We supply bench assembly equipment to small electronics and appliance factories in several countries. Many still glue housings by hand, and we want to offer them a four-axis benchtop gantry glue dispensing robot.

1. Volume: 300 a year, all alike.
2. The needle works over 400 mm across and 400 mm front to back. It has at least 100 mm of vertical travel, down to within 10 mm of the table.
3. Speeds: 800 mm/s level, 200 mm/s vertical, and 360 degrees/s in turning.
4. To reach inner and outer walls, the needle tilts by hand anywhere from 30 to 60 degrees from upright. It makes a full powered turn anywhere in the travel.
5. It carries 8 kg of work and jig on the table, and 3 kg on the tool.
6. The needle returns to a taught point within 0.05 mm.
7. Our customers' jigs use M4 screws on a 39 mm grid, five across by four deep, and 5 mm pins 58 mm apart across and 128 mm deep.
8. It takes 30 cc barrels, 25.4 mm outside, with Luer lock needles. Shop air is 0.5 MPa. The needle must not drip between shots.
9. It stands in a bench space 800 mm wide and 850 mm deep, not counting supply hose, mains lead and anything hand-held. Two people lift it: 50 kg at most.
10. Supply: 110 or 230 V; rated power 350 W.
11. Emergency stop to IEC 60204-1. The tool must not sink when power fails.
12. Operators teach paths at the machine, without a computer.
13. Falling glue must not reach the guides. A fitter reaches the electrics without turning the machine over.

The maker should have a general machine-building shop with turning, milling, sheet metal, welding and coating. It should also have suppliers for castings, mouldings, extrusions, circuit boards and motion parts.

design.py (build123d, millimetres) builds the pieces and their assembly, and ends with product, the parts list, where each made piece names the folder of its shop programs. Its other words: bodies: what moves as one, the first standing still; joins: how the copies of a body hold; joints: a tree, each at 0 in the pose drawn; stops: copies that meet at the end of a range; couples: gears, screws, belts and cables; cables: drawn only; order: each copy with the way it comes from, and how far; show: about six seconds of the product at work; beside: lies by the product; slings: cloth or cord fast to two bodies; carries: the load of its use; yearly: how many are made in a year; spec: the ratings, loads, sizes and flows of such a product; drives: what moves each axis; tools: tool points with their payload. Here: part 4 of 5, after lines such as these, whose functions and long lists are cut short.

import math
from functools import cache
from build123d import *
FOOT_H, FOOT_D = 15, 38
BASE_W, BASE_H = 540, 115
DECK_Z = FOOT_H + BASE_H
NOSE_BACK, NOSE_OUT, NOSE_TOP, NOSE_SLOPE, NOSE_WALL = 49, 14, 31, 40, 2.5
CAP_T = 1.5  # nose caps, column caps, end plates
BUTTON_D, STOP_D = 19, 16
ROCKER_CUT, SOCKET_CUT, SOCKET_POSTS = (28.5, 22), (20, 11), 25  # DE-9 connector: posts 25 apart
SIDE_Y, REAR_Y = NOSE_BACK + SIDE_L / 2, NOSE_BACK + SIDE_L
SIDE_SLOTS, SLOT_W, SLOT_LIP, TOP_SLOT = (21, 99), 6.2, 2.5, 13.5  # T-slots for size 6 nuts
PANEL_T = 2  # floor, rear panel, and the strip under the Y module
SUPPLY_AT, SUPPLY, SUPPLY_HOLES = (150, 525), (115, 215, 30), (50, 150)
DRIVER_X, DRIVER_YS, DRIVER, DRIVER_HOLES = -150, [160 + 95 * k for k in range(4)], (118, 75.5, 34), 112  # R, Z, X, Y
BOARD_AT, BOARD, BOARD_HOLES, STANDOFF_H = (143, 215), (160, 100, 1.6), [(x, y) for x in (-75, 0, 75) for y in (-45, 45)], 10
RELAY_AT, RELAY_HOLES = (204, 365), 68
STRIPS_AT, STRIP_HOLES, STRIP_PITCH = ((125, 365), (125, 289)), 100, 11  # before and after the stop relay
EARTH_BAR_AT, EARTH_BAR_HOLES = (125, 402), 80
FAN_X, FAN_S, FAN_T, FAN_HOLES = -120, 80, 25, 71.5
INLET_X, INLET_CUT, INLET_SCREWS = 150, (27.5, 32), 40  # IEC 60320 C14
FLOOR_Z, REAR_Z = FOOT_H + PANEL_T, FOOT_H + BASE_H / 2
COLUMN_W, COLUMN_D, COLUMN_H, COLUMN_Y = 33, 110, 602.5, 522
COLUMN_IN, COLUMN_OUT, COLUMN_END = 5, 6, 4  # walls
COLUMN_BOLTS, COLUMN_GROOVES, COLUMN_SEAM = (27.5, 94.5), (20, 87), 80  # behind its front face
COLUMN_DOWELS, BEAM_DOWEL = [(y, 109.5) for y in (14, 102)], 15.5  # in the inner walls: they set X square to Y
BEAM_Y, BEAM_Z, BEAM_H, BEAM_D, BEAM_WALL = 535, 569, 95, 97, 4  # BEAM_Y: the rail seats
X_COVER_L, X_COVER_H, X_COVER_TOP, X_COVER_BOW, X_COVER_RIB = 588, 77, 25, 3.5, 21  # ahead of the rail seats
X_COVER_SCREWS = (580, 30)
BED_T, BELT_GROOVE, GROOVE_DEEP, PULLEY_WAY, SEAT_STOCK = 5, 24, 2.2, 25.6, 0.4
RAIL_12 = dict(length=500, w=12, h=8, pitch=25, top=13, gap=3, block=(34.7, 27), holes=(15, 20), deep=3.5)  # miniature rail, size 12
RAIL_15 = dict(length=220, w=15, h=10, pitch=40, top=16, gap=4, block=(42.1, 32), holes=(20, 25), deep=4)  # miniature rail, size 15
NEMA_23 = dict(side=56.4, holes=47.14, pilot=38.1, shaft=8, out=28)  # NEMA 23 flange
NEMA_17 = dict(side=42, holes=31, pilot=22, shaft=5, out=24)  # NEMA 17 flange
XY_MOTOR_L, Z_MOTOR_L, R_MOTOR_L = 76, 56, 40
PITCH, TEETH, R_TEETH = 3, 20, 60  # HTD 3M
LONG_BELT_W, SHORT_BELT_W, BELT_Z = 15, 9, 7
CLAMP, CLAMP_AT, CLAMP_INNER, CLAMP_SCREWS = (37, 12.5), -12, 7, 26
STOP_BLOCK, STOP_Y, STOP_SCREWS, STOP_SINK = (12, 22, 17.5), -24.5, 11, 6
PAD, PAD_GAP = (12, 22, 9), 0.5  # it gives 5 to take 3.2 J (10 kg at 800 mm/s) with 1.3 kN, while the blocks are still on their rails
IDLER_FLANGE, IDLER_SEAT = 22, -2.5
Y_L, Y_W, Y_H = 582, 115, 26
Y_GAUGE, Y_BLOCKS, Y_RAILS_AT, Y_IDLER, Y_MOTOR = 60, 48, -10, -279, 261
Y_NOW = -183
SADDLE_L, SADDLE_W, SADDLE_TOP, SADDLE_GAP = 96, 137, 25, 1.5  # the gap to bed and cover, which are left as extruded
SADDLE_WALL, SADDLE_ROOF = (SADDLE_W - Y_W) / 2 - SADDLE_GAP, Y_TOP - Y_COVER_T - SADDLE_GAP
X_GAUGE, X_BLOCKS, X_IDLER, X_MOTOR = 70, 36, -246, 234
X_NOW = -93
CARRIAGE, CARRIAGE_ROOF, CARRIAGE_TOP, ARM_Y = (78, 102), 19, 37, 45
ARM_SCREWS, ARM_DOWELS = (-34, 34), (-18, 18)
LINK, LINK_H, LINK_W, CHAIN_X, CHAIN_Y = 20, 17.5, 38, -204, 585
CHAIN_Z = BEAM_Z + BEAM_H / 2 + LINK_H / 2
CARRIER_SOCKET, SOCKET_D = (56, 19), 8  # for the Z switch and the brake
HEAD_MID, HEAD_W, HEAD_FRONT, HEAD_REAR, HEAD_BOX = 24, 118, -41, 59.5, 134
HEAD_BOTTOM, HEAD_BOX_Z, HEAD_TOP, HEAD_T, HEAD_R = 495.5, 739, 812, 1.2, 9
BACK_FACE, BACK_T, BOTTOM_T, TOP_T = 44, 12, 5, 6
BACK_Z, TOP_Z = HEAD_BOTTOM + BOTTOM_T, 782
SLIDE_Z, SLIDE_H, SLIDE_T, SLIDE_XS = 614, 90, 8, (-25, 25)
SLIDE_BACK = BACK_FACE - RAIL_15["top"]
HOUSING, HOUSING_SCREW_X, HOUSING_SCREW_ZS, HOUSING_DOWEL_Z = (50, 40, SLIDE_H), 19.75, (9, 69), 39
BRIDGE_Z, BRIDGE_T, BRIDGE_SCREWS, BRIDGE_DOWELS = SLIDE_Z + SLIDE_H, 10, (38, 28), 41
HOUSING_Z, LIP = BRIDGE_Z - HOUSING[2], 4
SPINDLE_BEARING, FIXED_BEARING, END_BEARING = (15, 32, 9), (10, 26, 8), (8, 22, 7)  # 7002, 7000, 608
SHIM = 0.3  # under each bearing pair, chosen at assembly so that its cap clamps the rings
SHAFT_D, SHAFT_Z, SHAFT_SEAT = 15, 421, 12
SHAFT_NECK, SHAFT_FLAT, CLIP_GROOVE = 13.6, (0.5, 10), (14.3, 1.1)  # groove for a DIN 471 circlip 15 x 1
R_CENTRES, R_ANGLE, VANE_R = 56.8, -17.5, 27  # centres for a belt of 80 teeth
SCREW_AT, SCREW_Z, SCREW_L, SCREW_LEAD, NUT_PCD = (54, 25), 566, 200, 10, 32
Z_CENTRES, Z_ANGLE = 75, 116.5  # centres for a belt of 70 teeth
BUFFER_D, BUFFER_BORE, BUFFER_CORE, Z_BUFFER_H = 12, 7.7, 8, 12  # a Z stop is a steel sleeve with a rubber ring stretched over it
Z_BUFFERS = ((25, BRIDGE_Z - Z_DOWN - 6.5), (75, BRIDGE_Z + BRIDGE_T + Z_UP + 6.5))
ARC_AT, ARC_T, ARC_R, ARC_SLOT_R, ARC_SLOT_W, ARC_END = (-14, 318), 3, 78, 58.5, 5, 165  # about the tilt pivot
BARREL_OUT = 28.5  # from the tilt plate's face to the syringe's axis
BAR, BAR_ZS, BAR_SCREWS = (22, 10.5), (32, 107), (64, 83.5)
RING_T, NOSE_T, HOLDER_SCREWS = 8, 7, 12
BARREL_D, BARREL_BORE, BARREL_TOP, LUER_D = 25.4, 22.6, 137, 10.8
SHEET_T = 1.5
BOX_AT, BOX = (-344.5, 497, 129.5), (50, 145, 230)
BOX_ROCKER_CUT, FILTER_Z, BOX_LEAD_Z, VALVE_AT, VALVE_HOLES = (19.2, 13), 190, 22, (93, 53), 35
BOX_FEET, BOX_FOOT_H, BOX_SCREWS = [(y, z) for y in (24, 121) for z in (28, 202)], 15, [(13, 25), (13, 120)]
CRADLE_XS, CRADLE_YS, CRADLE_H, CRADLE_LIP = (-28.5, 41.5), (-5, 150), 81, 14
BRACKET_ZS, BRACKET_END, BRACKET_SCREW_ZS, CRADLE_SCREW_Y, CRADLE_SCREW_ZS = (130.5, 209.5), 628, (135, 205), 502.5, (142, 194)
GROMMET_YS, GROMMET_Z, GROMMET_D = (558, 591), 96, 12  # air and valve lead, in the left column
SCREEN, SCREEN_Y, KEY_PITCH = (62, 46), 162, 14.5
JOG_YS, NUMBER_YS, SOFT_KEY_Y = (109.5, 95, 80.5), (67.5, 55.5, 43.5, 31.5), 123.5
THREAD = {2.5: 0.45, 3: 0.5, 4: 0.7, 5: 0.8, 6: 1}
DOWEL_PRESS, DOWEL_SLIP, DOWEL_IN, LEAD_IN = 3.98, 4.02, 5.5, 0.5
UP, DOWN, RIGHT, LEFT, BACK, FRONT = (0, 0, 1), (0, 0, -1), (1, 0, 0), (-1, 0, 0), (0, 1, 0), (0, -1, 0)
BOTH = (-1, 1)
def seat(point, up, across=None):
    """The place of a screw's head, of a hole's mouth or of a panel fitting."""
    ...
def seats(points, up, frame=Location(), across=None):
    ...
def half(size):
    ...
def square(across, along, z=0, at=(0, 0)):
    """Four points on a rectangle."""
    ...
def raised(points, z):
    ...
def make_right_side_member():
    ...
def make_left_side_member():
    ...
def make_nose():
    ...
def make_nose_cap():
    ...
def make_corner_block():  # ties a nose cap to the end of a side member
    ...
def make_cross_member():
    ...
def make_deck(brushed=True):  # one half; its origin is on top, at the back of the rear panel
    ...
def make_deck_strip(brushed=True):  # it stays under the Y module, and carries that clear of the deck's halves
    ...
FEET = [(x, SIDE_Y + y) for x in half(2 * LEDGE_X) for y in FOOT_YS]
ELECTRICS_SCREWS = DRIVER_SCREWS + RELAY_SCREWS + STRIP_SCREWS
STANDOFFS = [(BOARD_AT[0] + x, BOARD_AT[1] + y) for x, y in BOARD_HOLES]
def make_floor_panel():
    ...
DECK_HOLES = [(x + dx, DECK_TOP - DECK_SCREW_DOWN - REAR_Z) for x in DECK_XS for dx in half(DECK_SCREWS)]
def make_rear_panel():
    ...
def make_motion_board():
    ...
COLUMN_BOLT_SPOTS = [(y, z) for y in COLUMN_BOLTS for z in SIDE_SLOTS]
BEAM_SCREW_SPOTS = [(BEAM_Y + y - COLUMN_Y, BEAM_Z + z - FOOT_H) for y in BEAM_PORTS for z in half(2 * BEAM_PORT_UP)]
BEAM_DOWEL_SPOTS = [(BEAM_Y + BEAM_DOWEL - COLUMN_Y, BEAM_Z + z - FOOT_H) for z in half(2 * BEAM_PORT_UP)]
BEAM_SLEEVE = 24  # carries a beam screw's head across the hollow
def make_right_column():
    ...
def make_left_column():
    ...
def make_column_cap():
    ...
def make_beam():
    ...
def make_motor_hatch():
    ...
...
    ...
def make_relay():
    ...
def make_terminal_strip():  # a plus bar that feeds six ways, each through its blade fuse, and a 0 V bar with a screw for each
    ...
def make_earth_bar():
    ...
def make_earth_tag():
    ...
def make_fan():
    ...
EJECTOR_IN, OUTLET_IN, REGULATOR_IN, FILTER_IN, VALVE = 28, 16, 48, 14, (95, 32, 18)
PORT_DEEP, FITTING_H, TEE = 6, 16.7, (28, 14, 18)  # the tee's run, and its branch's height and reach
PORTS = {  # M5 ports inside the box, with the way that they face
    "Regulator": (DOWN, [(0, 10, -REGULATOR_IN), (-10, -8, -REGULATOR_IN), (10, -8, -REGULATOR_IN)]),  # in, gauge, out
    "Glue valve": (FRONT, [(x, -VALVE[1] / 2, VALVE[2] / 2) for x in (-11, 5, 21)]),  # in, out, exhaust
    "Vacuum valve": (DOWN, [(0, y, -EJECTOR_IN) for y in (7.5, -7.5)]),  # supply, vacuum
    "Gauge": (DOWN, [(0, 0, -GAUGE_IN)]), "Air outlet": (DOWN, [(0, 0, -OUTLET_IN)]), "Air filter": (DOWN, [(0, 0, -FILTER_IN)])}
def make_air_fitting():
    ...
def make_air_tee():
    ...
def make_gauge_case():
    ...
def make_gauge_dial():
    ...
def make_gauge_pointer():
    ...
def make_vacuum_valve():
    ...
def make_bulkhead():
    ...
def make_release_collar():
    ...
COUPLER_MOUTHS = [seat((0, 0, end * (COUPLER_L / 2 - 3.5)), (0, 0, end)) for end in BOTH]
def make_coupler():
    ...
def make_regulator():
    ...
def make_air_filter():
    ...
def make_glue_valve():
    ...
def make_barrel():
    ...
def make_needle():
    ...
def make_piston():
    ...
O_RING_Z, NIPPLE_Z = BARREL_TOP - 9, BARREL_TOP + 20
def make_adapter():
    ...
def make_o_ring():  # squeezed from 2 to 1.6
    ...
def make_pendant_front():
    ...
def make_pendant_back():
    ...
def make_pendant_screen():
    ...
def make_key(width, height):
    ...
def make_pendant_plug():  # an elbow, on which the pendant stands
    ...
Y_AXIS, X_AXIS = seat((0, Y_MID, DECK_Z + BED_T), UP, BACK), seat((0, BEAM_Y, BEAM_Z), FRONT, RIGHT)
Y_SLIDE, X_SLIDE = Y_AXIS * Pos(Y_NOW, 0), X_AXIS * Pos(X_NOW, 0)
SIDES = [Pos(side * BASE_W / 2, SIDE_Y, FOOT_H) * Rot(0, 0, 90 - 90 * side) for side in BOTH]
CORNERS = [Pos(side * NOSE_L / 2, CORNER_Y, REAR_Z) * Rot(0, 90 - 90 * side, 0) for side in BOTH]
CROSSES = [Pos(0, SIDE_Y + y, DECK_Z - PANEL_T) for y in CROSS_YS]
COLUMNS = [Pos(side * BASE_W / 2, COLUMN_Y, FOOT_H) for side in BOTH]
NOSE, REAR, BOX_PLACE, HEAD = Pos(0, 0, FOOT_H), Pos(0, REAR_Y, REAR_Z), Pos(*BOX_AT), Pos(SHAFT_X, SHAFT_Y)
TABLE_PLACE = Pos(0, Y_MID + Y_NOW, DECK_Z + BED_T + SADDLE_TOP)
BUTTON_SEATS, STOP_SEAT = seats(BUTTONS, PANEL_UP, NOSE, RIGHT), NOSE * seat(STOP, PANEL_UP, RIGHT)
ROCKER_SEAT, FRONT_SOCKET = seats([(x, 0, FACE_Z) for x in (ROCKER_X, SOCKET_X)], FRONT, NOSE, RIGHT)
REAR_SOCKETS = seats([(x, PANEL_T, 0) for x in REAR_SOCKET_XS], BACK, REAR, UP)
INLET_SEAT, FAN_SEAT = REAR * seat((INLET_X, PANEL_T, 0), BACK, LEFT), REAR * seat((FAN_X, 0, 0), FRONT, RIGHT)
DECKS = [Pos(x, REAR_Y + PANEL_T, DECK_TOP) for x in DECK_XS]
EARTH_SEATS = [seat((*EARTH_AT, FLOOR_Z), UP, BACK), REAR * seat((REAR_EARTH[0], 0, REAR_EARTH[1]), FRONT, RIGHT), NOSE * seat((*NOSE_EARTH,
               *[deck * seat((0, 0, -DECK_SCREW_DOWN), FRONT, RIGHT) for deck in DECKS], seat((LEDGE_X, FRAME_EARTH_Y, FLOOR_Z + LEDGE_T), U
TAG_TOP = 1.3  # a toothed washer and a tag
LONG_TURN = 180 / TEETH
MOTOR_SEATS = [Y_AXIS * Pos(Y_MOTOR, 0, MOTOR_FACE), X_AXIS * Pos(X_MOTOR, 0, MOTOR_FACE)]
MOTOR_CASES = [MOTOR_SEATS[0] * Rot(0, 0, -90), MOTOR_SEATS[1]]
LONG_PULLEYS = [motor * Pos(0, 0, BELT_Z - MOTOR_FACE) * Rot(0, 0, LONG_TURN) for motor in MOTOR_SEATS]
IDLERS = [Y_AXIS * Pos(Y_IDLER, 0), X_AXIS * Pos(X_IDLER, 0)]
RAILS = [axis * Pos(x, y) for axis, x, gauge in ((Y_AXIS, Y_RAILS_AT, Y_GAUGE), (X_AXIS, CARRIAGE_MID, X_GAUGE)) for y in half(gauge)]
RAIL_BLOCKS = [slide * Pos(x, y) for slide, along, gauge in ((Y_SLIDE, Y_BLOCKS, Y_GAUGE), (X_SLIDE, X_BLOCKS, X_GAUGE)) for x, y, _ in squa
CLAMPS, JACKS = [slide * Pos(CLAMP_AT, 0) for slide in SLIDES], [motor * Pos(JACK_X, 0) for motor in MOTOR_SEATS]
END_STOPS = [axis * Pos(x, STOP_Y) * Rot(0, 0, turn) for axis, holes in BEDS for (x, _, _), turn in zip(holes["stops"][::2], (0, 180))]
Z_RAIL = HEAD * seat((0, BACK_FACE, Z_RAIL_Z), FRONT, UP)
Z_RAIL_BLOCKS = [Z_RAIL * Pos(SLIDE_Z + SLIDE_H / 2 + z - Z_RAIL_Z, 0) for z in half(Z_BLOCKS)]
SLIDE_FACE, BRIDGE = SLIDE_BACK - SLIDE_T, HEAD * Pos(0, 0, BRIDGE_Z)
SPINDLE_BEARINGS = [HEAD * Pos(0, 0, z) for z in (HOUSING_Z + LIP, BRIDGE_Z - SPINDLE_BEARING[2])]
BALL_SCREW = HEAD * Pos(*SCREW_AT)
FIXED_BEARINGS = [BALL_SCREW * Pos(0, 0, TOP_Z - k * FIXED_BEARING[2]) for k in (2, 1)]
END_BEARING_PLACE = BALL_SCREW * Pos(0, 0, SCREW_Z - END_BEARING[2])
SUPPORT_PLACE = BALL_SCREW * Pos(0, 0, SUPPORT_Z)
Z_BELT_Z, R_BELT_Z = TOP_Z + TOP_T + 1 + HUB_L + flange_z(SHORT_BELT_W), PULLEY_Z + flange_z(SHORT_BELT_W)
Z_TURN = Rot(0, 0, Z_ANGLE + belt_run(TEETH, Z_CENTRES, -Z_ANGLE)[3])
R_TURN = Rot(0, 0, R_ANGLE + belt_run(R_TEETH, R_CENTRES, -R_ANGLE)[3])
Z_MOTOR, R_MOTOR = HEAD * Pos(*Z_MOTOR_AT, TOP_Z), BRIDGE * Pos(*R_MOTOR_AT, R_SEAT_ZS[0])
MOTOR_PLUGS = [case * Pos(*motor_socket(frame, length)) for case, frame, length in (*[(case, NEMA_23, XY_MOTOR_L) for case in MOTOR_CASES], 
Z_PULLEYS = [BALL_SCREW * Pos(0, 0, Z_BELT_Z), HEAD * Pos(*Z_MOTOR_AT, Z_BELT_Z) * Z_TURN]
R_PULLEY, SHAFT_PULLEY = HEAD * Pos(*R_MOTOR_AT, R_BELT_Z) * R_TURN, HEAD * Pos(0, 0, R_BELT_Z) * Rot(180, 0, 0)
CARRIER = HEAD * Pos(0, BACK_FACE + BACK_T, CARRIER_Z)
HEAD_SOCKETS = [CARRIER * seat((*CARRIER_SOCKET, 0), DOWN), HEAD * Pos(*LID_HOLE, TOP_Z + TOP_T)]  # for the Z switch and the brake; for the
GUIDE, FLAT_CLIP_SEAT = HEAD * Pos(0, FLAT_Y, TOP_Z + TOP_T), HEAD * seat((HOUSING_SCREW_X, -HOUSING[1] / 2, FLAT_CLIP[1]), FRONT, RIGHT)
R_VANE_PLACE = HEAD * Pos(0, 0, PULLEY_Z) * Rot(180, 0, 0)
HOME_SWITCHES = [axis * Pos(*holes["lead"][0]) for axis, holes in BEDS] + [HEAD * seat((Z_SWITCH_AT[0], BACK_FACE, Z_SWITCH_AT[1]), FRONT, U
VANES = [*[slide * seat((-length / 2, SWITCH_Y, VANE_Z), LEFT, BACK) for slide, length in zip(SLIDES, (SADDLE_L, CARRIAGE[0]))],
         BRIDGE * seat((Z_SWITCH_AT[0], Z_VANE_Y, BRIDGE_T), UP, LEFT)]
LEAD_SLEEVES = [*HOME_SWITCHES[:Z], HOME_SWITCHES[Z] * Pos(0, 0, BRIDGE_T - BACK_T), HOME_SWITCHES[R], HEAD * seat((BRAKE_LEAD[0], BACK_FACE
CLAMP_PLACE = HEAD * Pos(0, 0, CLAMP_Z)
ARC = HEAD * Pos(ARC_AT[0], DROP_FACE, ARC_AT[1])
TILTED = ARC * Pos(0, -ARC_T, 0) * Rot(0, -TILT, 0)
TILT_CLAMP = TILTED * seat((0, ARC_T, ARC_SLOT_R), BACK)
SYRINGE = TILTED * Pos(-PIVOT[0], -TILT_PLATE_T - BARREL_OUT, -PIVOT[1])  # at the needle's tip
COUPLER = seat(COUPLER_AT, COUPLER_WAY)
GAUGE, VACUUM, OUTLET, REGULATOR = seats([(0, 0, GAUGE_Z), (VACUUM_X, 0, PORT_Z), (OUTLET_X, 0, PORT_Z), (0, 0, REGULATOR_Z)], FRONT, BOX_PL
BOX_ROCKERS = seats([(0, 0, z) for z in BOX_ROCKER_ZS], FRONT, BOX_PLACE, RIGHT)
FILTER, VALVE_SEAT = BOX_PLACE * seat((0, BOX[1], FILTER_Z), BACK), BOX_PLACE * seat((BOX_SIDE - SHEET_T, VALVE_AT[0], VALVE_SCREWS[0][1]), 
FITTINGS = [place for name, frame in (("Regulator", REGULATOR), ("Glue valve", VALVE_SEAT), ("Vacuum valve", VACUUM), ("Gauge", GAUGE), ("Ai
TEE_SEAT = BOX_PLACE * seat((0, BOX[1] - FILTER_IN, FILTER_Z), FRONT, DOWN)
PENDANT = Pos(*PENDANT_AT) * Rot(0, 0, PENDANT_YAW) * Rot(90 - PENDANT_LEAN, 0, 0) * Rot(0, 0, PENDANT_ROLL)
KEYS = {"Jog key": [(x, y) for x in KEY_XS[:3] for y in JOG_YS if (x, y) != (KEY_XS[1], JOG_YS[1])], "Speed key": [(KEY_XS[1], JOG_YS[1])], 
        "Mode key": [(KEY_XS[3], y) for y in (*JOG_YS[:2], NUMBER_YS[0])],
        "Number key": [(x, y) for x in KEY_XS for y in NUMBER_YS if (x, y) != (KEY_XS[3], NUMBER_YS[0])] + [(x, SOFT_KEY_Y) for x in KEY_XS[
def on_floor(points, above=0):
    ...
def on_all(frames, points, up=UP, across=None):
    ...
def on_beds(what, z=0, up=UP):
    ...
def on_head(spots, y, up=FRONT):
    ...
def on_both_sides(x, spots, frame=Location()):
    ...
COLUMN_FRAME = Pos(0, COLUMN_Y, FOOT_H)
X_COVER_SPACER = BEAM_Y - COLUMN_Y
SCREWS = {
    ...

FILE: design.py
    "Tilt clamp screw": ("ISO4762 M4x10", [TILT_CLAMP * Pos(0, 0, 0.8)]),
    "Holder bar screw": ("ISO4762 M4x12", seats([(0, BARREL_OUT - BAR[1] + 4.5, z) for z in BAR_SCREWS], FRONT, SYRINGE)),
    "Barrel ring screw": ("ISO4762 M3x10", seats(raised(HOLDER_HOLES, BAR_ZS[1] + RING_T - 3.2), UP, SYRINGE)),
    "Nose plate screw": ("ISO4762 M3x10", seats(raised(HOLDER_HOLES, BAR_ZS[0] - NOSE_T + 3.2), DOWN, SYRINGE)),
    "Barrel clamp screw": ("ISO7045 M4x12", [SYRINGE * seat((0, -BARREL_D / 2 - 12, BAR_ZS[1] + RING_T / 2), FRONT)]),
    "Luer clamp screw": ("ISO7045 M4x10", [SYRINGE * seat((0, -LUER_D / 2 - 10, BAR_ZS[0] - NOSE_T / 2), FRONT)]),
    "Valve screw": ("ISO4762 M3x25", seats([(x, 0, VALVE[2]) for x in half(VALVE_HOLES)], UP, VALVE_SEAT)),
    "Box top screw": ("ISO7380 M3x6", seats(raised(BOX_SCREWS, BOX[2]), UP, BOX_PLACE)),
    "Box bottom screw": ("ISO7380 M3x8", seats(raised(BOX_SCREWS, -SHEET_T), DOWN, BOX_PLACE)),
    "Cradle screw": ("ISO7380 M4x6", seats([(SHEET_T - COLUMN_W - BASE_W / 2, CRADLE_SCREW_Y, z) for z in CRADLE_SCREW_ZS], RIGHT)),
    "Bracket screw": ("ISO4762 M4x8", seats([(SHEET_T - BASE_W / 2, COLUMN_Y + y, z) for y in COLUMN_GROOVES for z in BRACKET_SCREW_ZS], RIGHT)),
}
DOWELS = {  # length, places, and the piece that each is pressed into
    "Column dowel": (10, on_both_sides(BASE_W / 2 - DOWEL_IN, COLUMN_DOWELS, COLUMN_FRAME), ["Left side member-1"] * 2 + ["Right side member-1"] * 2),
    "Beam dowel": (10, on_both_sides(BASE_W / 2 - DOWEL_IN, BEAM_DOWEL_SPOTS, COLUMN_FRAME), ["Beam-1"] * 4),
    "Bed dowel": (12, seats(raised(Y_BED_DOWELS, -BED_T - PANEL_T - DOWEL_IN), UP, Y_AXIS), ["Cross member-1", "Cross member-3"]),
    "Table dowel": (10, seats([(x, 0, -DOWEL_IN) for x in half(SADDLE_W - SADDLE_WALL)], UP, TABLE_PLACE), ["Saddle-1"] * 2),
    "Carriage dowel": (20, seats([(x, ARM_Y, CARRIAGE_TOP - 10) for x in ARM_DOWELS], UP, X_SLIDE), ["X carriage-1"] * 2),
    "Rail dowel": (10, on_head(RAIL_DOWEL_SPOTS, BACK_FACE + 7), ["Back plate-1"] * 2),
    "Top dowel": (10, seats(raised(EDGE_DOWELS, TOP_Z - DOWEL_IN), UP, HEAD), ["Back plate-1"] * 2),
    "Slide dowel": (14, on_head([(x, HOUSING_Z + HOUSING_DOWEL_Z) for x in half(2 * HOUSING_SCREW_X)], SLIDE_BACK - 0.5), ["Z slide-1"] * 2),
    "Bridge dowel": (10, seats([(x, 0, -DOWEL_IN) for x in half(BRIDGE_DOWELS)], UP, BRIDGE), ["Spindle housing-1"] * 2),
}
CLINCH_NUTS = {  # by the sheet that they are pressed into
    4: {"Floor panel": seats(raised(ELECTRICS_SCREWS, FOOT_H), DOWN), "Rear panel": seats([(x, 0, z) for x, z in DECK_HOLES], FRONT, REAR),
        "Cradle": seats([(BOX_AT[0] + CRADLE_XS[1] - SHEET_T, CRADLE_SCREW_Y, z) for z in CRADLE_SCREW_ZS], LEFT)},
    3: {"Floor panel": seats(raised(STANDOFFS, FOOT_H), DOWN), "Rear panel": seats([(INLET_X + x, 0, 0) for x in half(INLET_SCREWS)], FRONT, REAR),
        "Box tray": [*seats([(BOX_SIDE - SHEET_T, y, z) for y, z in BOX_FEET], LEFT, BOX_PLACE), *seats([(BOX_SIDE, y, z) for y, z in VALVE_SCREWS], RIGHT, BOX_PLACE),
                     *seats(raised(BOX_SCREWS, BOX[2] - 2 * SHEET_T), DOWN, BOX_PLACE), *seats(raised(BOX_SCREWS, 2 * SHEET_T), UP, BOX_PLACE)]}}
M4_NUTS = [*[FAN_SEAT * Pos(x, y, FAN_T) for x, y, _ in square(FAN_HOLES, FAN_HOLES)], *seats(raised(Z_MOTOR_HOLES, TOP_Z + TOP_T), UP, HEAD), *seats(raised(CARRIER_CHAIN_HOLES, -CHAIN_WALL), DOWN, CARRIER)]


def copies(piece, places):
    return [place * piece for place in places]


def screws(name):
    standard, places = SCREWS[name]
    return copies(make_screw(standard), places)


def dowels(name):
    length, places, _ = DOWELS[name]
    return copies(make_dowel(length), places)


def behind(frames, depth):
    """The place of a nut on the back of a panel."""
    return [frame * Pos(0, 0, -depth) * Rot(180, 0, 0) for frame in frames]


def keys(name, height):
    return copies(make_key(KEY_PITCH - 1.5, height), [PENDANT * Pos(*at) for at in KEYS[name]])


if __name__ == "__main__":
    assembly = Compound(children=[
        SIDES[0] * make_left_side_member(),  # Left side member-1
        SIDES[1] * make_right_side_member(),  # Right side member-1
        *copies(make_cross_member(), CROSSES),  # Cross member
        *copies(make_corner_block(), CORNERS),  # Corner block
        NOSE * make_nose(),  # Nose-1
        *copies(make_nose_cap(), [NOSE * Pos(x, 0) for x in half(BASE_W - CAP_T)]),  # Nose cap
        *copies(make_deck(), DECKS),  # Deck
        Pos(0, SIDE_Y, DECK_Z) * make_deck_strip(),  # Deck strip-1
        Pos(0, SIDE_Y, FOOT_H) * make_floor_panel(),  # Floor panel-1
        REAR * make_rear_panel(),  # Rear panel-1
        *copies(make_rubber_foot(FOOT_D, FOOT_D - 6, FOOT_H, 6, 10), seats(raised(FEET, FOOT_H), DOWN)),  # Foot
        *copies(make_button_body(), BUTTON_SEATS),  # Button switch
        *copies(make_button_cap(), BUTTON_SEATS),  # Button
        *copies(make_nut(BUTTON_D, 22, 3), behind(BUTTON_SEATS, NOSE_WALL)),  # Button nut
        STOP_SEAT * make_stop_body(),  # Stop switch-1
        STOP_SEAT * make_stop_head(),  # Stop button-1
        *copies(make_nut(STOP_D, 19, 3), behind([STOP_SEAT], NOSE_WALL)),  # Stop nut
        ROCKER_SEAT * make_rocker_housing(ROCKER_CUT, NOSE_WALL),  # Mains switch-1
        ROCKER_SEAT * make_rocker(ROCKER_CUT),  # Mains rocker-1
        *copies(make_d_socket(), [FRONT_SOCKET * Pos(0, 0, -NOSE_WALL), *[socket * Pos(0, 0, -PANEL_T) for socket in REAR_SOCKETS]]),  # D socket
        *copies(make_standoff(JACK_H, 5), on_all([FRONT_SOCKET, *REAR_SOCKETS], [(x, 0, 0) for x in half(SOCKET_POSTS)])),  # Jack post
        INLET_SEAT * make_inlet(),  # Mains inlet-1
        FAN_SEAT * make_fan(),  # Fan-1
        Pos(*SUPPLY_AT, FLOOR_Z) * make_supply(),  # Power supply-1
        *copies(make_driver(), on_floor([(DRIVER_X, y) for y in DRIVER_YS])),  # Stepper driver
        Pos(*RELAY_AT, FLOOR_Z) * make_relay(),  # Stop relay-1
        *copies(make_terminal_strip(), on_floor(STRIPS_AT)),  # Terminal strip
        Pos(*EARTH_BAR_AT, FLOOR_Z) * make_earth_bar(),  # Earth bar-1
        *copies(make_ring(4.3, 8, 0.5), EARTH_SEATS),  # Toothed washer
        *copies(make_earth_tag(), on_all(EARTH_SEATS, [(0, 0, 0.5)], across=RIGHT)),  # Earth tag
        *copies(make_nut(4, 7, 3.2), on_all(EARTH_SEATS[:-1], [(0, 0, TAG_TOP)])),  # Earth nut
        *copies(make_standoff(STANDOFF_H, 5.5), on_floor(STANDOFFS)),  # Standoff
        Pos(*BOARD_AT, FLOOR_Z + STANDOFF_H) * make_motion_board(),  # Motion board-1

        COLUMNS[0] * make_left_column(),  # Left column-1
        COLUMNS[1] * make_right_column(),  # Right column-1
        *copies(make_column_cap(), [post * Pos(0, 0, COLUMN_H + CAP_T / 2) * Rot(0, 90 - 90 * side, 0) for side, post in zip(BOTH, COLUMNS)]),  # Column cap
        *copies(make_slot_nut(), [COLUMN_FRAME * seat((side * (BASE_W / 2 - SLOT_LIP), y, z), (side, 0, 0), BACK) for side in BOTH for y, z in COLUMN_BOLT_SPOTS]),  # Slot nut
        *copies(make_ring(4.3, 7, BEAM_SLEEVE), on_both_sides(BASE_W / 2 + COLUMN_IN, BEAM_SCREW_SPOTS, COLUMN_FRAME)),  # Column sleeve
        X_AXIS * make_beam(),  # Beam-1
        X_AXIS * Pos(0, 0, X_COVER_RIB) * make_beam_cover(),  # Beam cover-1
        X_AXIS * Pos(0, 0, -BEAM_D) * make_motor_hatch(),  # Motor hatch-1
        *copies(make_ring(3.2, 6, X_COVER_RIB - X_COVER_SPACER), seats(square(*X_COVER_SCREWS, X_COVER_SPACER), UP, X_AXIS)),  # Cover spacer
        Y_AXIS * make_y_bed(),  # Y bed-1
        Y_AXIS * make_y_cover(),  # Y cover-1
        *copies(make_y_end_plate(), [Y_AXIS * Pos(x, 0) for x in half(Y_L + CAP_T)]),  # Y end plate
        Y_SLIDE * make_saddle(),  # Saddle-1
        TABLE_PLACE * make_table(),  # Table-1
        X_SLIDE * make_x_carriage(),  # X carriage-1
        *copies(make_rail(RAIL_12), RAILS),  # Rail
        *copies(make_rail_block(RAIL_12), RAIL_BLOCKS),  # Rail block
        *copies(make_motor_plate(), MOTOR_SEATS),  # Motor plate
        *copies(make_jack_block(), JACKS),  # Jack block
        *copies(make_motor_plug(), MOTOR_PLUGS),  # Motor plug
        *copies(make_motor_case(NEMA_23, XY_MOTOR_L), MOTOR_CASES),  # Axis motor
        *copies(make_motor_shaft(NEMA_23), [motor * Rot(0, 0, LONG_TURN) for motor in MOTOR_SEATS]),  # Axis motor shaft
        *copies(make_pulley(TEETH, NEMA_23["shaft"], LONG_BELT_W), LONG_PULLEYS),  # Axis pulley
        *copies(make_idler_wheel(), [idler * Rot(0, 0, LONG_TURN) for idler in IDLERS]),  # Idler wheel
        *copies(make_ring(*IDLER_SLEEVE), on_beds("idler", IDLER_ZS[0])),  # Idler sleeve
        *copies(make_ring(5.3, 10, 1), on_beds("idler", IDLER_SEAT)),  # Idler washer
        *copies(make_nut(5, 8, 4.7), on_beds("idler", -BED_T, DOWN)),  # Idler nut
        IDLERS[0] * Pos(0, 0, BELT_Z) * make_belt(TEETH, Y_MOTOR - Y_IDLER, LONG_TURN, LONG_BELT_W, Y_NOW + CLAMP_AT - Y_IDLER),  # Y belt-1
        IDLERS[1] * Pos(0, 0, BELT_Z) * make_belt(TEETH, X_MOTOR - X_IDLER, LONG_TURN, LONG_BELT_W, X_NOW + CLAMP_AT - X_IDLER),  # X belt-1
        *copies(make_belt_clamp(), CLAMPS),  # Belt clamp
        *copies(make_belt_keeper(), CLAMPS),  # Belt keeper
        *copies(make_home_switch(), HOME_SWITCHES),  # Home switch
        *copies(make_home_vane(), VANES),  # Home vane
        *copies(make_stop_block(), END_STOPS),  # Stop block
        *copies(make_buffer(), [stop * Pos((STOP_BLOCK[0] + PAD[0]) / 2, 0, STOP_BLOCK[2]) for stop in END_STOPS]),  # Buffer
        Pos(CHAIN_X, CHAIN_Y, CHAIN_Z) * make_drag_chain(),  # Drag chain-1

        HEAD * Pos(0, BACK_FACE, BACK_Z) * make_back_plate(),  # Back plate-1
        HEAD * Pos(0, 0, HEAD_BOTTOM) * make_bottom_plate(),  # Bottom plate-1
        HEAD * Pos(0, 0, TOP_Z) * make_top_plate(),  # Top plate-1
        HEAD * Pos(HEAD_MID, 0, HEAD_BOTTOM) * make_head_cover(),  # Head cover-1
        HEAD * Pos(HEAD_MID, 0, HEAD_TOP) * make_head_lid(),  # Head lid-1
        CARRIER * make_chain_carrier(),  # Chain carrier-1
        Z_RAIL * make_rail(RAIL_15),  # Z rail-1
        *copies(make_rail_block(RAIL_15), Z_RAIL_BLOCKS),  # Z rail block
        HEAD * Pos(0, SLIDE_FACE, SLIDE_Z) * make_z_slide(),  # Z slide-1
        HEAD * Pos(0, 0, HOUSING_Z) * make_spindle_housing(),  # Spindle housing-1
        BRIDGE * make_bridge_plate(),  # Bridge plate-1
        BALL_SCREW * Pos(0, 0, SCREW_Z) * make_ball_screw(),  # Ball screw-1
        BALL_SCREW * Pos(0, 0, BRIDGE_Z) * make_ball_nut(),  # Ball nut-1
        BALL_SCREW * Pos(0, 0, TOP_Z) * make_screw_mount(),  # Screw mount-1
        FIXED_BEARINGS[0] * Pos(0, 0, -SHIM) * make_ring(19, FIXED_BEARING[1] - 0.1, SHIM),  # Screw shim-1
        *copies(make_inner_ring(FIXED_BEARING), FIXED_BEARINGS),  # Fixed bearing inner ring
        *copies(make_outer_ring(FIXED_BEARING), FIXED_BEARINGS),  # Fixed bearing outer ring
        BALL_SCREW * Pos(0, 0, TOP_Z) * make_nut(10, 16, 5),  # Screw lock nut-1
        SUPPORT_PLACE * make_screw_support(),  # Screw support-1
        SUPPORT_PLACE * make_brake(),  # Brake-1

        SUPPORT_PLACE * make_brake_disc(),  # Brake disc-1
        END_BEARING_PLACE * make_inner_ring(END_BEARING),  # End bearing inner ring-1
        END_BEARING_PLACE * make_outer_ring(END_BEARING),  # End bearing outer ring-1
        END_BEARING_PLACE * make_circlip(7.6, 11, 0.8),  # Screw circlip-1
        Z_MOTOR * make_motor_case(NEMA_23, Z_MOTOR_L),  # Z motor-1
        Z_MOTOR * Z_TURN * make_motor_shaft(NEMA_23),  # Z motor shaft-1
        *copies(make_pulley(TEETH, NEMA_23["shaft"], SHORT_BELT_W), Z_PULLEYS),  # Z pulley
        Z_PULLEYS[0] * Rot(0, 0, Z_ANGLE) * make_belt(TEETH, Z_CENTRES, -Z_ANGLE, SHORT_BELT_W),  # Z belt-1
        *copies(make_ring(4.3, BUFFER_CORE, Z_BUFFER_H), on_head(Z_BUFFERS, BACK_FACE)),  # Z buffer sleeve
        *copies(make_ring(BUFFER_BORE, BUFFER_D, Z_BUFFER_H + 2), on_head(Z_BUFFERS, BACK_FACE)),  # Z buffer
        HEAD * Pos(0, 0, SHAFT_Z) * make_shaft(),  # Shaft-1
        SPINDLE_BEARINGS[0] * make_circlip(CLIP_GROOVE[0], 19.5, 1),  # Shaft circlip-1
        *copies(make_inner_ring(SPINDLE_BEARING), SPINDLE_BEARINGS),  # Spindle bearing inner ring
        *copies(make_outer_ring(SPINDLE_BEARING), SPINDLE_BEARINGS),  # Spindle bearing outer ring
        SPINDLE_BEARINGS[0] * Pos(0, 0, SPINDLE_BEARING[2]) * make_inner_spacer(),  # Inner spacer-1
        SPINDLE_BEARINGS[0] * Pos(0, 0, SPINDLE_BEARING[2]) * make_outer_spacer(),  # Outer spacer-1
        SPINDLE_BEARINGS[0] * Pos(0, 0, -SHIM) * make_ring(22, SPINDLE_BEARING[1] - 0.1, SHIM),  # Spindle shim-1
        BRIDGE * make_lock_nut(),  # Shaft lock nut-1
        R_MOTOR * make_motor_case(NEMA_17, R_MOTOR_L),  # R motor-1
        R_MOTOR * R_TURN * make_motor_shaft(NEMA_17),  # R motor shaft-1
        R_PULLEY * make_pulley(TEETH, NEMA_17["shaft"], SHORT_BELT_W),  # R pulley-1
        SHAFT_PULLEY * make_pulley(R_TEETH, SHAFT_SEAT, SHORT_BELT_W),  # Shaft pulley-1
        HEAD * Pos(0, 0, R_BELT_Z) * Rot(0, 0, R_ANGLE) * make_belt(R_TEETH, R_CENTRES, -R_ANGLE, SHORT_BELT_W),  # R belt-1
        R_VANE_PLACE * make_r_vane(),  # R vane-1
        GUIDE * make_lead_guide(),  # Lead guide-1
        FLAT_CLIP_SEAT * make_flat_clip(),  # Lead clip-1
        *copies(make_lead_sleeve(), LEAD_SLEEVES),  # Lead sleeve
        *copies(make_head_socket(), HEAD_SOCKETS),  # Head socket
        *copies(make_nut(SOCKET_D, 10, 2.5), behind(HEAD_SOCKETS[:1], PANEL_T) + behind(HEAD_SOCKETS[1:], TOP_T)),  # Head socket nut
        *copies(make_head_plug(), HEAD_SOCKETS),  # Head plug

        CLAMP_PLACE * make_shaft_clamp(),  # Shaft clamp-1
        CLAMP_PLACE * make_drop_bracket(),  # Drop bracket-1
        ARC * make_arc_plate(),  # Arc plate-1
        TILTED * make_tilt_plate(),  # Tilt plate-1
        ARC * seat((0, 0, 0), BACK) * make_pivot_screw(),  # Pivot screw-1
        SYRINGE * make_holder_bar(),  # Holder bar-1
        SYRINGE * Pos(0, 0, BAR_ZS[1]) * make_barrel_ring(),  # Barrel ring-1
        SYRINGE * Pos(0, 0, BAR_ZS[0]) * make_nose_plate(),  # Nose plate-1
        SYRINGE * make_barrel(),  # Syringe barrel-1
        SYRINGE * Pos(0, 0, BAR_ZS[1] - 4) * make_piston(),  # Syringe piston-1
        SYRINGE * make_needle(),  # Needle-1
        SYRINGE * make_adapter(),  # Syringe adapter-1
        TILT_CLAMP * make_ring(4.3, 9, 0.8),  # Tilt washer-1
        SYRINGE * Pos(0, 0, O_RING_Z) * make_o_ring(),  # Adapter O-ring-1
        COUPLER * make_coupler(),  # Tube coupler-1
        *copies(make_release_collar(), [COUPLER * mouth for mouth in COUPLER_MOUTHS]),  # Coupler collar

        BOX_PLACE * make_box_tray(),  # Box tray-1
        BOX_PLACE * make_box_cover(),  # Box cover-1
        BOX_PLACE * make_cradle(),  # Cradle-1
        Pos(-BASE_W / 2, COLUMN_Y, BRACKET_ZS[0]) * make_box_bracket(),  # Box bracket-1
        *copies(make_rubber_foot(16, 12, BOX_FOOT_H, 3, 4), seats([(BOX_SIDE, y, z) for y, z in BOX_FEET], RIGHT, BOX_PLACE)),  # Box foot
        GAUGE * make_gauge_case(),  # Gauge-1
        GAUGE * make_gauge_dial(),  # Gauge dial-1
        GAUGE * Rot(0, 0, -45) * make_gauge_pointer(),  # Gauge pointer-1
        *copies(make_ring(36, 42, 4), behind([GAUGE], SHEET_T)),  # Gauge nut
        VACUUM * make_vacuum_valve(),  # Vacuum valve-1
        VACUUM * make_nut(10, 13, 3),  # Vacuum valve nut-1
        OUTLET * make_bulkhead(),  # Air outlet-1
        OUTLET * Pos(0, 0, 14) * make_release_collar(),  # Outlet collar-1
        *copies(make_nut(12, 15, 2.5), behind([OUTLET, FILTER], SHEET_T)),  # Bulkhead nut
        REGULATOR * make_regulator(),  # Regulator-1
        REGULATOR * make_ring(30, 39, 6),  # Regulator nut-1
        FILTER * make_air_filter(),  # Air filter-1
        VALVE_SEAT * make_glue_valve(),  # Glue valve-1
        *copies(make_air_fitting(), FITTINGS),  # Air fitting
        TEE_SEAT * make_air_tee(),  # Air tee-1
        *copies(make_rocker_housing(BOX_ROCKER_CUT, SHEET_T), BOX_ROCKERS),  # Box switch
        *copies(make_rocker(BOX_ROCKER_CUT), BOX_ROCKERS),  # Box rocker
        BOX_PLACE * seat((0, BOX[1], BOX_LEAD_Z), BACK) * make_grommet(SHEET_T),  # Box grommet-1
        *copies(make_grommet(COLUMN_OUT), seats([(-BASE_W / 2 - COLUMN_W, y, GROMMET_Z) for y in GROMMET_YS], LEFT)),  # Column grommet

        PENDANT * make_pendant_front(),  # Pendant front-1
        PENDANT * make_pendant_back(),  # Pendant back-1
        PENDANT * Pos(0, SCREEN_Y) * make_pendant_screen(),  # Pendant screen-1
        *keys("Jog key", KEY_PITCH - 2),  # Jog key
        *keys("Speed key", KEY_PITCH - 2),  # Speed key
        *keys("Halt key", KEY_PITCH - 2),  # Halt key
        *keys("Mode key", KEY_PITCH - 3),  # Mode key
        *keys("Number key", KEY_PITCH - 4),  # Number key
        PENDANT * Pos(0, SOFT_KEY_Y) * make_key(19, KEY_PITCH - 3),  # Enter key-1
        PENDANT * make_pendant_plug(),  # Pendant elbow-1
        FRONT_SOCKET * make_d_plug(),  # Pendant plug-1
        *copies(make_plug_screw(), seats([(x, 0, 0) for x in half(SOCKET_POSTS)], UP, FRONT_SOCKET)),  # Plug screw

        *copies(make_nut(4, 7, 3.2), M4_NUTS),  # Nut
        *copies(make_clinch_nut(4), sum(CLINCH_NUTS[4].values(), [])),  # M4 clinch nut
        *copies(make_clinch_nut(3), sum(CLINCH_NUTS[3].values(), [])),  # M3 clinch nut
        *dowels("Column dowel"),  # Column dowel
        *dowels("Beam dowel"),  # Beam dowel
        *dowels("Bed dowel"),  # Bed dowel
        *dowels("Table dowel"),  # Table dowel
        *dowels("Carriage dowel"),  # Carriage dowel
        *dowels("Rail dowel"),  # Rail dowel
        *dowels("Top dowel"),  # Top dowel
        *dowels("Slide dowel"),  # Slide dowel
        *dowels("Bridge dowel"),  # Bridge dowel
        *screws("Cross member screw"),  # Cross member screw
        *screws("Corner block screw"),  # Corner block screw
        *screws("Nose cap screw"),  # Nose cap screw
        *screws("Rear panel screw"),  # Rear panel screw
        *screws("Deck screw"),  # Deck screw
        *screws("Floor screw"),  # Floor screw
        *screws("Supply screw"),  # Supply screw
        *screws("Electrics screw"),  # Electrics screw
        *screws("Earth screw"),  # Earth screw
        *screws("Frame earth screw"),  # Frame earth screw
        *screws("Board screw"),  # Board screw
        *screws("Fan screw"),  # Fan screw
        *screws("Inlet screw"),  # Inlet screw
        *screws("Column bolt"),  # Column bolt
        *screws("Beam screw"),  # Beam screw
        *screws("Column cap screw"),  # Column cap screw
        *screws("Beam cover screw"),  # Beam cover screw
        *screws("Motor screw"),  # Motor screw
        *screws("Tensioning screw"),  # Tensioning screw
        *screws("Jack block screw"),  # Jack block screw
        *screws("Jack screw"),  # Jack screw
        *screws("Pulley set screw"),  # Pulley set screw
        *screws("Idler screw"),  # Idler screw
        *screws("Stop block screw"),  # Stop block screw
        *screws("Buffer screw"),  # Buffer screw
        *screws("Hatch screw"),  # Hatch screw
        *screws("Rail screw"),  # Rail screw
        *screws("Block screw"),  # Block screw
        *screws("Belt clamp screw"),  # Belt clamp screw
        *screws("Keeper screw"),  # Keeper screw
        *screws("Switch screw"),  # Switch screw
        *screws("Vane screw"),  # Vane screw
        *screws("R vane screw"),  # R vane screw
        *screws("Y bed screw"),  # Y bed screw
        *screws("End plate screw"),  # End plate screw
        *screws("Y cover screw"),  # Y cover screw
        *screws("Table screw"),  # Table screw
        *screws("Jig screw"),  # Jig screw
        *screws("Back plate screw"),  # Back plate screw
        *screws("Z rail screw"),  # Z rail screw
        *screws("Z block screw"),  # Z block screw
        *screws("Housing screw"),  # Housing screw
        *screws("Bridge plate screw"),  # Bridge plate screw
        *screws("Ball nut screw"),  # Ball nut screw
        *screws("R motor screw"),  # R motor screw
        *screws("Support screw"),  # Support screw
        *screws("Brake screw"),  # Brake screw
        *screws("Guide screw"),  # Guide screw
        *screws("Clip screw"),  # Clip screw
        *screws("Top plate screw"),  # Top plate screw
        *screws("Z motor screw"),  # Z motor screw
        *screws("Z pulley set screw"),  # Z pulley set screw
        *screws("R pulley set screw"),  # R pulley set screw
        *screws("Shaft pulley set screw"),  # Shaft pulley set screw
        *screws("Bottom plate screw"),  # Bottom plate screw
        *screws("Head cover screw"),  # Head cover screw
        *screws("Carrier screw"),  # Carrier screw
        *screws("Chain foot screw"),  # Chain foot screw
        *screws("Chain head screw"),  # Chain head screw
        *screws("Shaft clamp screw"),  # Shaft clamp screw
        *screws("Arc plate screw"),  # Arc plate screw
        *screws("Tilt clamp screw"),  # Tilt clamp screw
        *screws("Holder bar screw"),  # Holder bar screw
        *screws("Barrel ring screw"),  # Barrel ring screw
        *screws("Nose plate screw"),  # Nose plate screw
        *screws("Barrel clamp screw"),  # Barrel clamp screw
        *screws("Luer clamp screw"),  # Luer clamp screw
        *screws("Valve screw"),  # Valve screw
        *screws("Box top screw"),  # Box top screw
        *screws("Box bottom screw"),  # Box bottom screw
        *screws("Cradle screw"),  # Cradle screw
        *screws("Bracket screw"),  # Bracket screw
    ])


# ================================================================ Product

def made(material, finish, *names):
    return {name: {"folder": name.lower().replace(" ", "_"), "material": material, "finish": finish} for name in names}


def thread(male, d, start, end, pitch=None):
    return {"male": male, "d": d, "pitch": pitch or THREAD[d], "from": list(start), "to": list(end)}


def outer_thread(d, z0, z1, pitch=None):
    return thread(True, d, (0, 0, z0), (0, 0, z1), pitch)


def inner_thread(d, z0, z1, pitch=None):
    return thread(False, d, (0, 0, z0), (0, 0, z1), pitch)


def tapped(d, points, depth):
    return [thread(False, d, (x, y, z), (x, y, z - depth)) for x, y, z in points]


def unit(name, **parts):
    """A bought unit. Each part is its material, finish, grams and threads; its name has _ for a space."""
    return {part.replace("_", " "): {"bought": name, "material": material, "finish": finish, "grams": grams, **({"threads": threads} if threads else {})}
            for part, (material, finish, grams, *threads) in parts.items()}


def pulley_threads(teeth, bore_d, belt_w):
    return [thread(False, 4, *[(out[0] * d / 2, out[1] * d / 2, z) for d in (bore_d, pulley_hub(teeth))]) for out, (_, _, z) in pulley_screws(teeth, bore_d, belt_w)[1]]


def port_threads(name):
    up, mouths = PORTS[name]
    return [thread(False, 5, mouth, Vector(mouth) - Vector(up) * PORT_DEEP) for mouth in mouths]


def flexible(pieces):
    return {name: {**piece, "flexible": True} for name, piece in pieces.items()}


STEEL, GROUND, ALLOY, BRASS = ("steel", "zinc steel"), ("bearing steel", "ground steel"), ("aluminium 6061", "aluminium"), ("brass", "brass")
BLACK, RUBBER, ORANGE, STAINLESS = ("PA6", "black plastic"), ("rubber", "black rubber"), ("PVC", "#f5821f plastic"), ("stainless steel 304", "stainless steel")
MOTOR, NICKEL, BLUE = ("laminated steel", "black paint"), ("brass", "nickel"), ("acetal (POM)", "#1f4fe0 plastic")
ANODISED, WHITE_ANODISED, HEAD_PAINT = "anodised aluminium", "#e4e4e2 anodised aluminium", "#5f6a78 paint"
PIECES = {
    **made("aluminium 6063-T6", WHITE_ANODISED, "Left side member", "Right side member", "Nose", "Left column", "Right column", "Beam", "Beam cover", "Y bed", "Y cover", "Saddle"),
    **made("aluminium 6061-T6", ANODISED, "Cross member", "Corner block", "Table", "X carriage", "Motor plate", "Belt clamp", "Belt keeper", "Back plate", "Bottom plate", "Top plate", "Z slide", "Spindle housing",
           "Bridge plate", "Screw mount", "Screw support", "Shaft clamp", "Drop bracket", "Tilt plate", "Holder bar", "Barrel ring", "Nose plate", "Jack block", "Stop block", "R vane"),
    **made("stainless steel 304", "stainless steel", "Nose cap", "Column cap", "Motor hatch", "Y end plate", "Arc plate", "Home vane", "Chain carrier", "Lead guide"),
    **made("steel DC01", "#d3d4d2 paint", "Deck", "Deck strip", "Floor panel", "Rear panel"),
    **made("steel DC01", HEAD_PAINT, "Head cover", "Head lid"),
    **made("steel DC01", "#16191c paint", "Box tray", "Box cover", "Cradle", "Box bracket"),
    **made("hardened shaft steel", "ground steel", "Shaft"),
    **made("steel C45", "blackened steel", "Inner spacer", "Outer spacer"),
    **made("rubber NBR", "black rubber", "Buffer"),
    **made("FR4", "green plastic", "Motion board"),
    **{name: {"bought": standard, "finish": "stainless steel"} for name, (standard, _) in SCREWS.items()},
    "Column bolt": {"bought": SCREWS["Column bolt"][0], "finish": "blackened steel"},
    "Nut": {"bought": "ISO4032 M4"}, "Screw lock nut": {"bought": "ISO4035 M10x1"}, "Earth nut": {"bought": "ISO4032 M4"}, "Idler nut": {"bought": "ISO4032 M5"},
    "M3 clinch nut": {"bought": "CLINCH M3"}, "M4 clinch nut": {"bought": "CLINCH M4"}, "Idler washer": {"bought": "ISO7089 M5"}, "Tilt washer": {"bought": "ISO7089 M4"},
    **{name: {"bought": f"ISO2338 4x{length}"} for name, (length, _, _) in DOWELS.items()}, "Adapter O-ring": {"bought": "ORING 19x2"},
    **unit("T-slot nut M6 for slot 6, with spring ball", Slot_nut=(*STEEL, 6, inner_thread(6, 0.9, -5))),
    **unit("spacer sleeve 3.2 x 6 x 8", Cover_spacer=(*ALLOY, 0.4)),
    **unit("spacer sleeve 4.3 x 7 x 24", Column_sleeve=(*STEEL, 4.5)),
    **unit("toothed lock washer DIN 6798 A, M4", Toothed_washer=("spring steel", "zinc steel", 0.14)),
    **unit("nylon clip for flat cable 12 x 2, screw-on", Lead_clip=(*BLACK, 0.9)),
    **unit("circular connector M8, panel socket, 8 pins, keyed, 1.5 A", Head_socket=(*NICKEL, 6, outer_thread(SOCKET_D, 0, -SOCKET_IN, 0.5)), Head_socket_nut=(*NICKEL, 0.8, inner_thread(SOCKET_D, 0, 2.5, 0.5))),
    **unit("circular connector M8, snap-in cable plug, 8 pins, keyed, 1.5 A", Head_plug=(*BLACK, 5)),
    **unit("crimp plug for a stepper motor, 4 pins, keyed, 5 A", Motor_plug=("PA6", "white plastic", 1)),
    **unit("rubber cable sleeve 3 x 4.5 x 10", Lead_sleeve=(*RUBBER, 0.1)),
    **unit("hexagon standoff M3 x 10, male and female", Standoff=(*BRASS, 2.2, outer_thread(3, 0, -6), inner_thread(3, STANDOFF_H, 3))),
    **unit("jack post M3 for a D connector", Jack_post=(*NICKEL, 0.9, outer_thread(3, 0, -6), inner_thread(3, JACK_H, 0.6))),
    **unit("shoulder screw 5 x 3, M4", Pivot_screw=(*STAINLESS, 2.8, outer_thread(4, -ARC_T, -ARC_T - 7))),
    **unit("rubber foot with stud 38 x 15, M6 x 10", Foot=(*RUBBER, 28, outer_thread(6, 0, -10))),
    **unit("rubber foot with stud 16 x 15, M3 x 4", Box_foot=(*RUBBER, 3, outer_thread(3, 0, -4))),
    **unit("rubber sleeve 7.7 x 12, 14 long", Z_buffer=(*RUBBER, 1.1)),
    **unit("spacer sleeve 4.3 x 8 x 12", Z_buffer_sleeve=(*STEEL, 3.4)),
    **unit("shim ring DIN 988, 19 x 26 x 0.3", Screw_shim=("steel", "bright steel", 0.6)),
    **unit("shim ring DIN 988, 22 x 32 x 0.3", Spindle_shim=("steel", "bright steel", 1)),
    **flexible(unit("rubber grommet for a 12 mm hole, 1.5 mm panel", Box_grommet=(*RUBBER, 0.6))),
    **flexible(unit("rubber grommet for a 12 mm hole, 6 mm panel", Column_grommet=(*RUBBER, 0.9))),
    **flexible(unit("external circlip DIN 471, 15 x 1", Shaft_circlip=("spring steel", "blackened steel", 0.9))),
    **flexible(unit("external circlip DIN 471, 8 x 0.8", Screw_circlip=("spring steel", "blackened steel", 0.25))),
    **unit("bearing lock nut KM 2, M15 x 1", Shaft_lock_nut=("steel", "blackened steel", 10, inner_thread(SHAFT_D, 0, 5, 1))),

    **unit("profile rail and carriage miniature 12, standard, 500 long, 2.84 kN", Rail=(*GROUND, 325), Rail_block=(*GROUND, 34, *tapped(3, square(*RAIL_12["holes"], RAIL_12["top"]), RAIL_12["deep"]))),
    **unit("profile rail and carriage miniature 15, standard, 220 long, 4.61 kN", Z_rail=(*GROUND, 233), Z_rail_block=(*GROUND, 59, *tapped(3, square(*RAIL_15["holes"], RAIL_15["top"]), RAIL_15["deep"]))),
    **unit("NEMA stepper motor 23, 56 x 76, D shaft 8 x 28, 1.9 N m, 3 A", Axis_motor=(*MOTOR, 1037), Axis_motor_shaft=(*GROUND, 15)),
    **unit("NEMA stepper motor 23, 56 x 56, D shaft 8 x 28, 1.2 N m, 2.8 A", Z_motor=(*MOTOR, 687), Z_motor_shaft=(*GROUND, 15)),
    **unit("NEMA stepper motor 17, 42 x 40, D shaft 5, 0.42 N m, 1.5 A", R_motor=(*MOTOR, 275, *tapped(3, square(NEMA_17["holes"], NEMA_17["holes"]), 4.5)), R_motor_shaft=(*GROUND, 5)),
    **unit("timing pulley HTD 3M, 20 teeth, 15 mm belt, bore 8", Axis_pulley=(*ALLOY, 14, *pulley_threads(TEETH, 8, LONG_BELT_W))),
    **unit("timing pulley HTD 3M, 20 teeth, 9 mm belt, bore 8", Z_pulley=(*ALLOY, 11, *pulley_threads(TEETH, 8, SHORT_BELT_W))),
    **unit("timing pulley HTD 3M, 20 teeth, 9 mm belt, bore 5", R_pulley=(*ALLOY, 13, *pulley_threads(TEETH, 5, SHORT_BELT_W))),
    **unit("timing pulley HTD 3M, 60 teeth, 9 mm belt, bore 12, two M2.5 holes", Shaft_pulley=(*ALLOY, 88, *pulley_threads(R_TEETH, SHAFT_SEAT, SHORT_BELT_W),
                                                                                             *tapped(2.5, raised(R_VANE_HOLES, flange_z(SHORT_BELT_W)), 5))),
    **unit("timing idler HTD 3M, 20 teeth, 15 mm belt, flanged, on two ball bearings, bore 5", Idler_wheel=(*ALLOY, 10), Idler_sleeve=(*GROUND, 4)),
    **flexible(unit("timing belt HTD 3M, 15 wide, steel cord, 1140 long, 380 teeth", Y_belt=(*RUBBER, 42))),
    **flexible(unit("timing belt HTD 3M, 15 wide, steel cord, 1020 long, 340 teeth", X_belt=(*RUBBER, 38))),
    **flexible(unit("timing belt HTD 3M, 9 wide, endless, 210 long, 70 teeth", Z_belt=(*RUBBER, 4.7))),
    **flexible(unit("timing belt HTD 3M, 9 wide, endless, 240 long, 80 teeth", R_belt=(*RUBBER, 5.4))),
    **unit("ball screw and nut 12 x 10, thread 200 long, 3.8 kN", Ball_screw=(*GROUND, 203, outer_thread(12, 0, SCREW_L, SCREW_LEAD), outer_thread(10, SCREW_L + 15, SCREW_L + SCREW_JOURNAL - 0.5, 1)),
           Ball_nut=("bearing steel", "grey steel", 137, inner_thread(12, -10, BALL_NUT_L - 10, SCREW_LEAD))),
    **unit("angular contact ball bearing 7000, 10 x 26 x 8", Fixed_bearing_inner_ring=(*GROUND, 6), Fixed_bearing_outer_ring=(*GROUND, 14)),
    **unit("angular contact ball bearing 7002, 15 x 32 x 9, sealed, faces ground flush", Spindle_bearing_inner_ring=(*GROUND, 9), Spindle_bearing_outer_ring=(*GROUND, 21)),
    **{f"End bearing {ring} ring": {"bought": "BEARING 608"} for ring in ("inner", "outer")},
    **unit("spring-applied brake 0.3 N m, 24 V 5 W, D bore 6, 37 x 30, flange", Brake=(*STEEL, 170), Brake_disc=("steel", "blackened steel", 10)),
    **flexible(unit("drag chain 15 x 35, pitch 20, radius 45, 30 links, with end brackets", Drag_chain=("PA6", "#26292d plastic", 108))),
    **unit("slotted optical switch 24 V, NPN", Home_switch=(*BLACK, 3)),

    **unit("stainless push button switch 19 mm, momentary, 3 A", Button_switch=(*STAINLESS, 22, outer_thread(BUTTON_D, 0, -16, 1)), Button=(*STAINLESS, 4), Button_nut=(*NICKEL, 4, inner_thread(BUTTON_D, 0, 3, 1))),
    **unit("emergency stop button 16 mm, 29 mm head, twist release, 2 NC", Stop_switch=("PA6", "#f0a81c plastic", 14, outer_thread(STOP_D, 0, -14, 1)), Stop_button=("PC", "#dc1f2a plastic", 7),
           Stop_nut=(*BLACK, 1, inner_thread(STOP_D, 0, 3, 1))),
    **unit("mains rocker switch KCD4, lit, 2-pole, 16 A, 250 V", Mains_switch=(*BLACK, 11), Mains_rocker=("PC", "#b8141e plastic", 4)),
    **unit("rocker switch 21 x 15, cut-out 19.2 x 13, 1-pole, 6 A", Box_switch=(*BLACK, 4), Box_rocker=(*BLACK, 1)),
    **unit("D socket DE-9, panel mount", D_socket=("steel", "nickel", 7, *tapped(3, [(x, 0, 0) for x in half(SOCKET_POSTS)], 4))),
    **unit("IEC appliance inlet C14, 10 A, with 5 A fuse, screwed", Mains_inlet=(*BLACK, 18)),
    **unit("fan 80 x 25, 24 V 2 W", Fan=(*BLACK, 75)),
    **unit("switching power supply 110/230 V to 24 V 350 W, 14.6 A", Power_supply=(*ALLOY, 760, *[thread(False, 4, (x, y, 0), (x, y, 5)) for x, y, _ in square(*SUPPLY_HOLES)])),
    **unit("microstep driver 24 V, 4.2 A peak", Stepper_driver=("aluminium", "black paint", 280)),
    **unit("power relay, 24 V coil, 30 A, drops out after 0.5 s, flange mount", Stop_relay=(*BLACK, 70)),
    **unit("fused terminal strip, 6 ways with blade fuses and a 0 V bar, 32 V, 30 A", Terminal_strip=(*BLACK, 95)),
    **unit("brass earth bar, 8 ways", Earth_bar=(*BRASS, 70)),
    **unit("crimp ring terminal M4, 2.5 mm2", Earth_tag=("copper", "tin", 1.2)),

    **unit("panel pressure gauge 40, 0 to 10 bar", Gauge=("brass", "chrome", 62, outer_thread(36, 0, -12, 1.5), *port_threads("Gauge")), Gauge_dial=("aluminium", "#dfe8f4 paint", 2), Gauge_pointer=("aluminium", "black paint", 0.2),
           Gauge_nut=(*BLACK, 2, inner_thread(36, 0, 4, 1.5))),
    **unit("vacuum ejector with needle valve, panel mount, 7 bar", Vacuum_valve=(*NICKEL, 42, outer_thread(10, -SHEET_T, 8, 1), *port_threads("Vacuum valve")), Vacuum_valve_nut=(*NICKEL, 2, inner_thread(10, 0, 3, 1))),
    **unit("push-in bulkhead fitting M12 x 1, 6 mm tube to M5 female, 10 bar", Air_outlet=(*BRASS, 21, outer_thread(12, 0, -OUTLET_IN, 1), *port_threads("Air outlet")), Outlet_collar=(*BLUE, 0.3)),
    **unit("hex lock nut M12x1, 15 across flats, 2.5 high", Bulkhead_nut=(*NICKEL, 1.7, inner_thread(12, 0, 2.5, 1))),
    **unit("precision air regulator 0 to 7 bar, panel mount", Regulator=("zinc", "black plastic", 190, outer_thread(30, -SHEET_T, 9, 1.5), *port_threads("Regulator")), Regulator_nut=(*BLACK, 3, inner_thread(30, 0, 6, 1.5))),
    **unit("air filter 5 micron, bulkhead M12 x 1, 10 bar", Air_filter=(*ALLOY, 45, outer_thread(12, 0, -FILTER_IN, 1), *port_threads("Air filter"))),
    **unit("pneumatic solenoid valve 3/2, 24 V DC 3 W, closed at rest, 0 to 7 bar", Glue_valve=(*ALLOY, 130, *port_threads("Glue valve"))),
    **unit("push-in pneumatic fitting M5, 4 mm tube, straight, 10 bar", Air_fitting=(*NICKEL, 7.7, outer_thread(5, 0, -4))),
    **unit("push-in run tee M5, 4 mm tube, swivelling, 10 bar", Air_tee=(*BLACK, 8, outer_thread(5, 0, -4))),
    **unit("push-in reducing union, 6 to 4 mm tube, 10 bar", Tube_coupler=(*BLACK, 6), Coupler_collar=(*BLUE, 0.3)),
    **unit("dispensing barrel 30 cc with piston, Luer lock", Syringe_barrel=("PP", "clear", 11), Syringe_piston=("HDPE", "white plastic", 1.2)),
    **unit("tapered dispensing needle, 22 gauge, Luer lock", Needle=(*STAINLESS, 1.5)),
    **unit("barrel adapter 30 cc, bayonet", Syringe_adapter=("acetal (POM)", "#0c8a55 plastic", 14)),
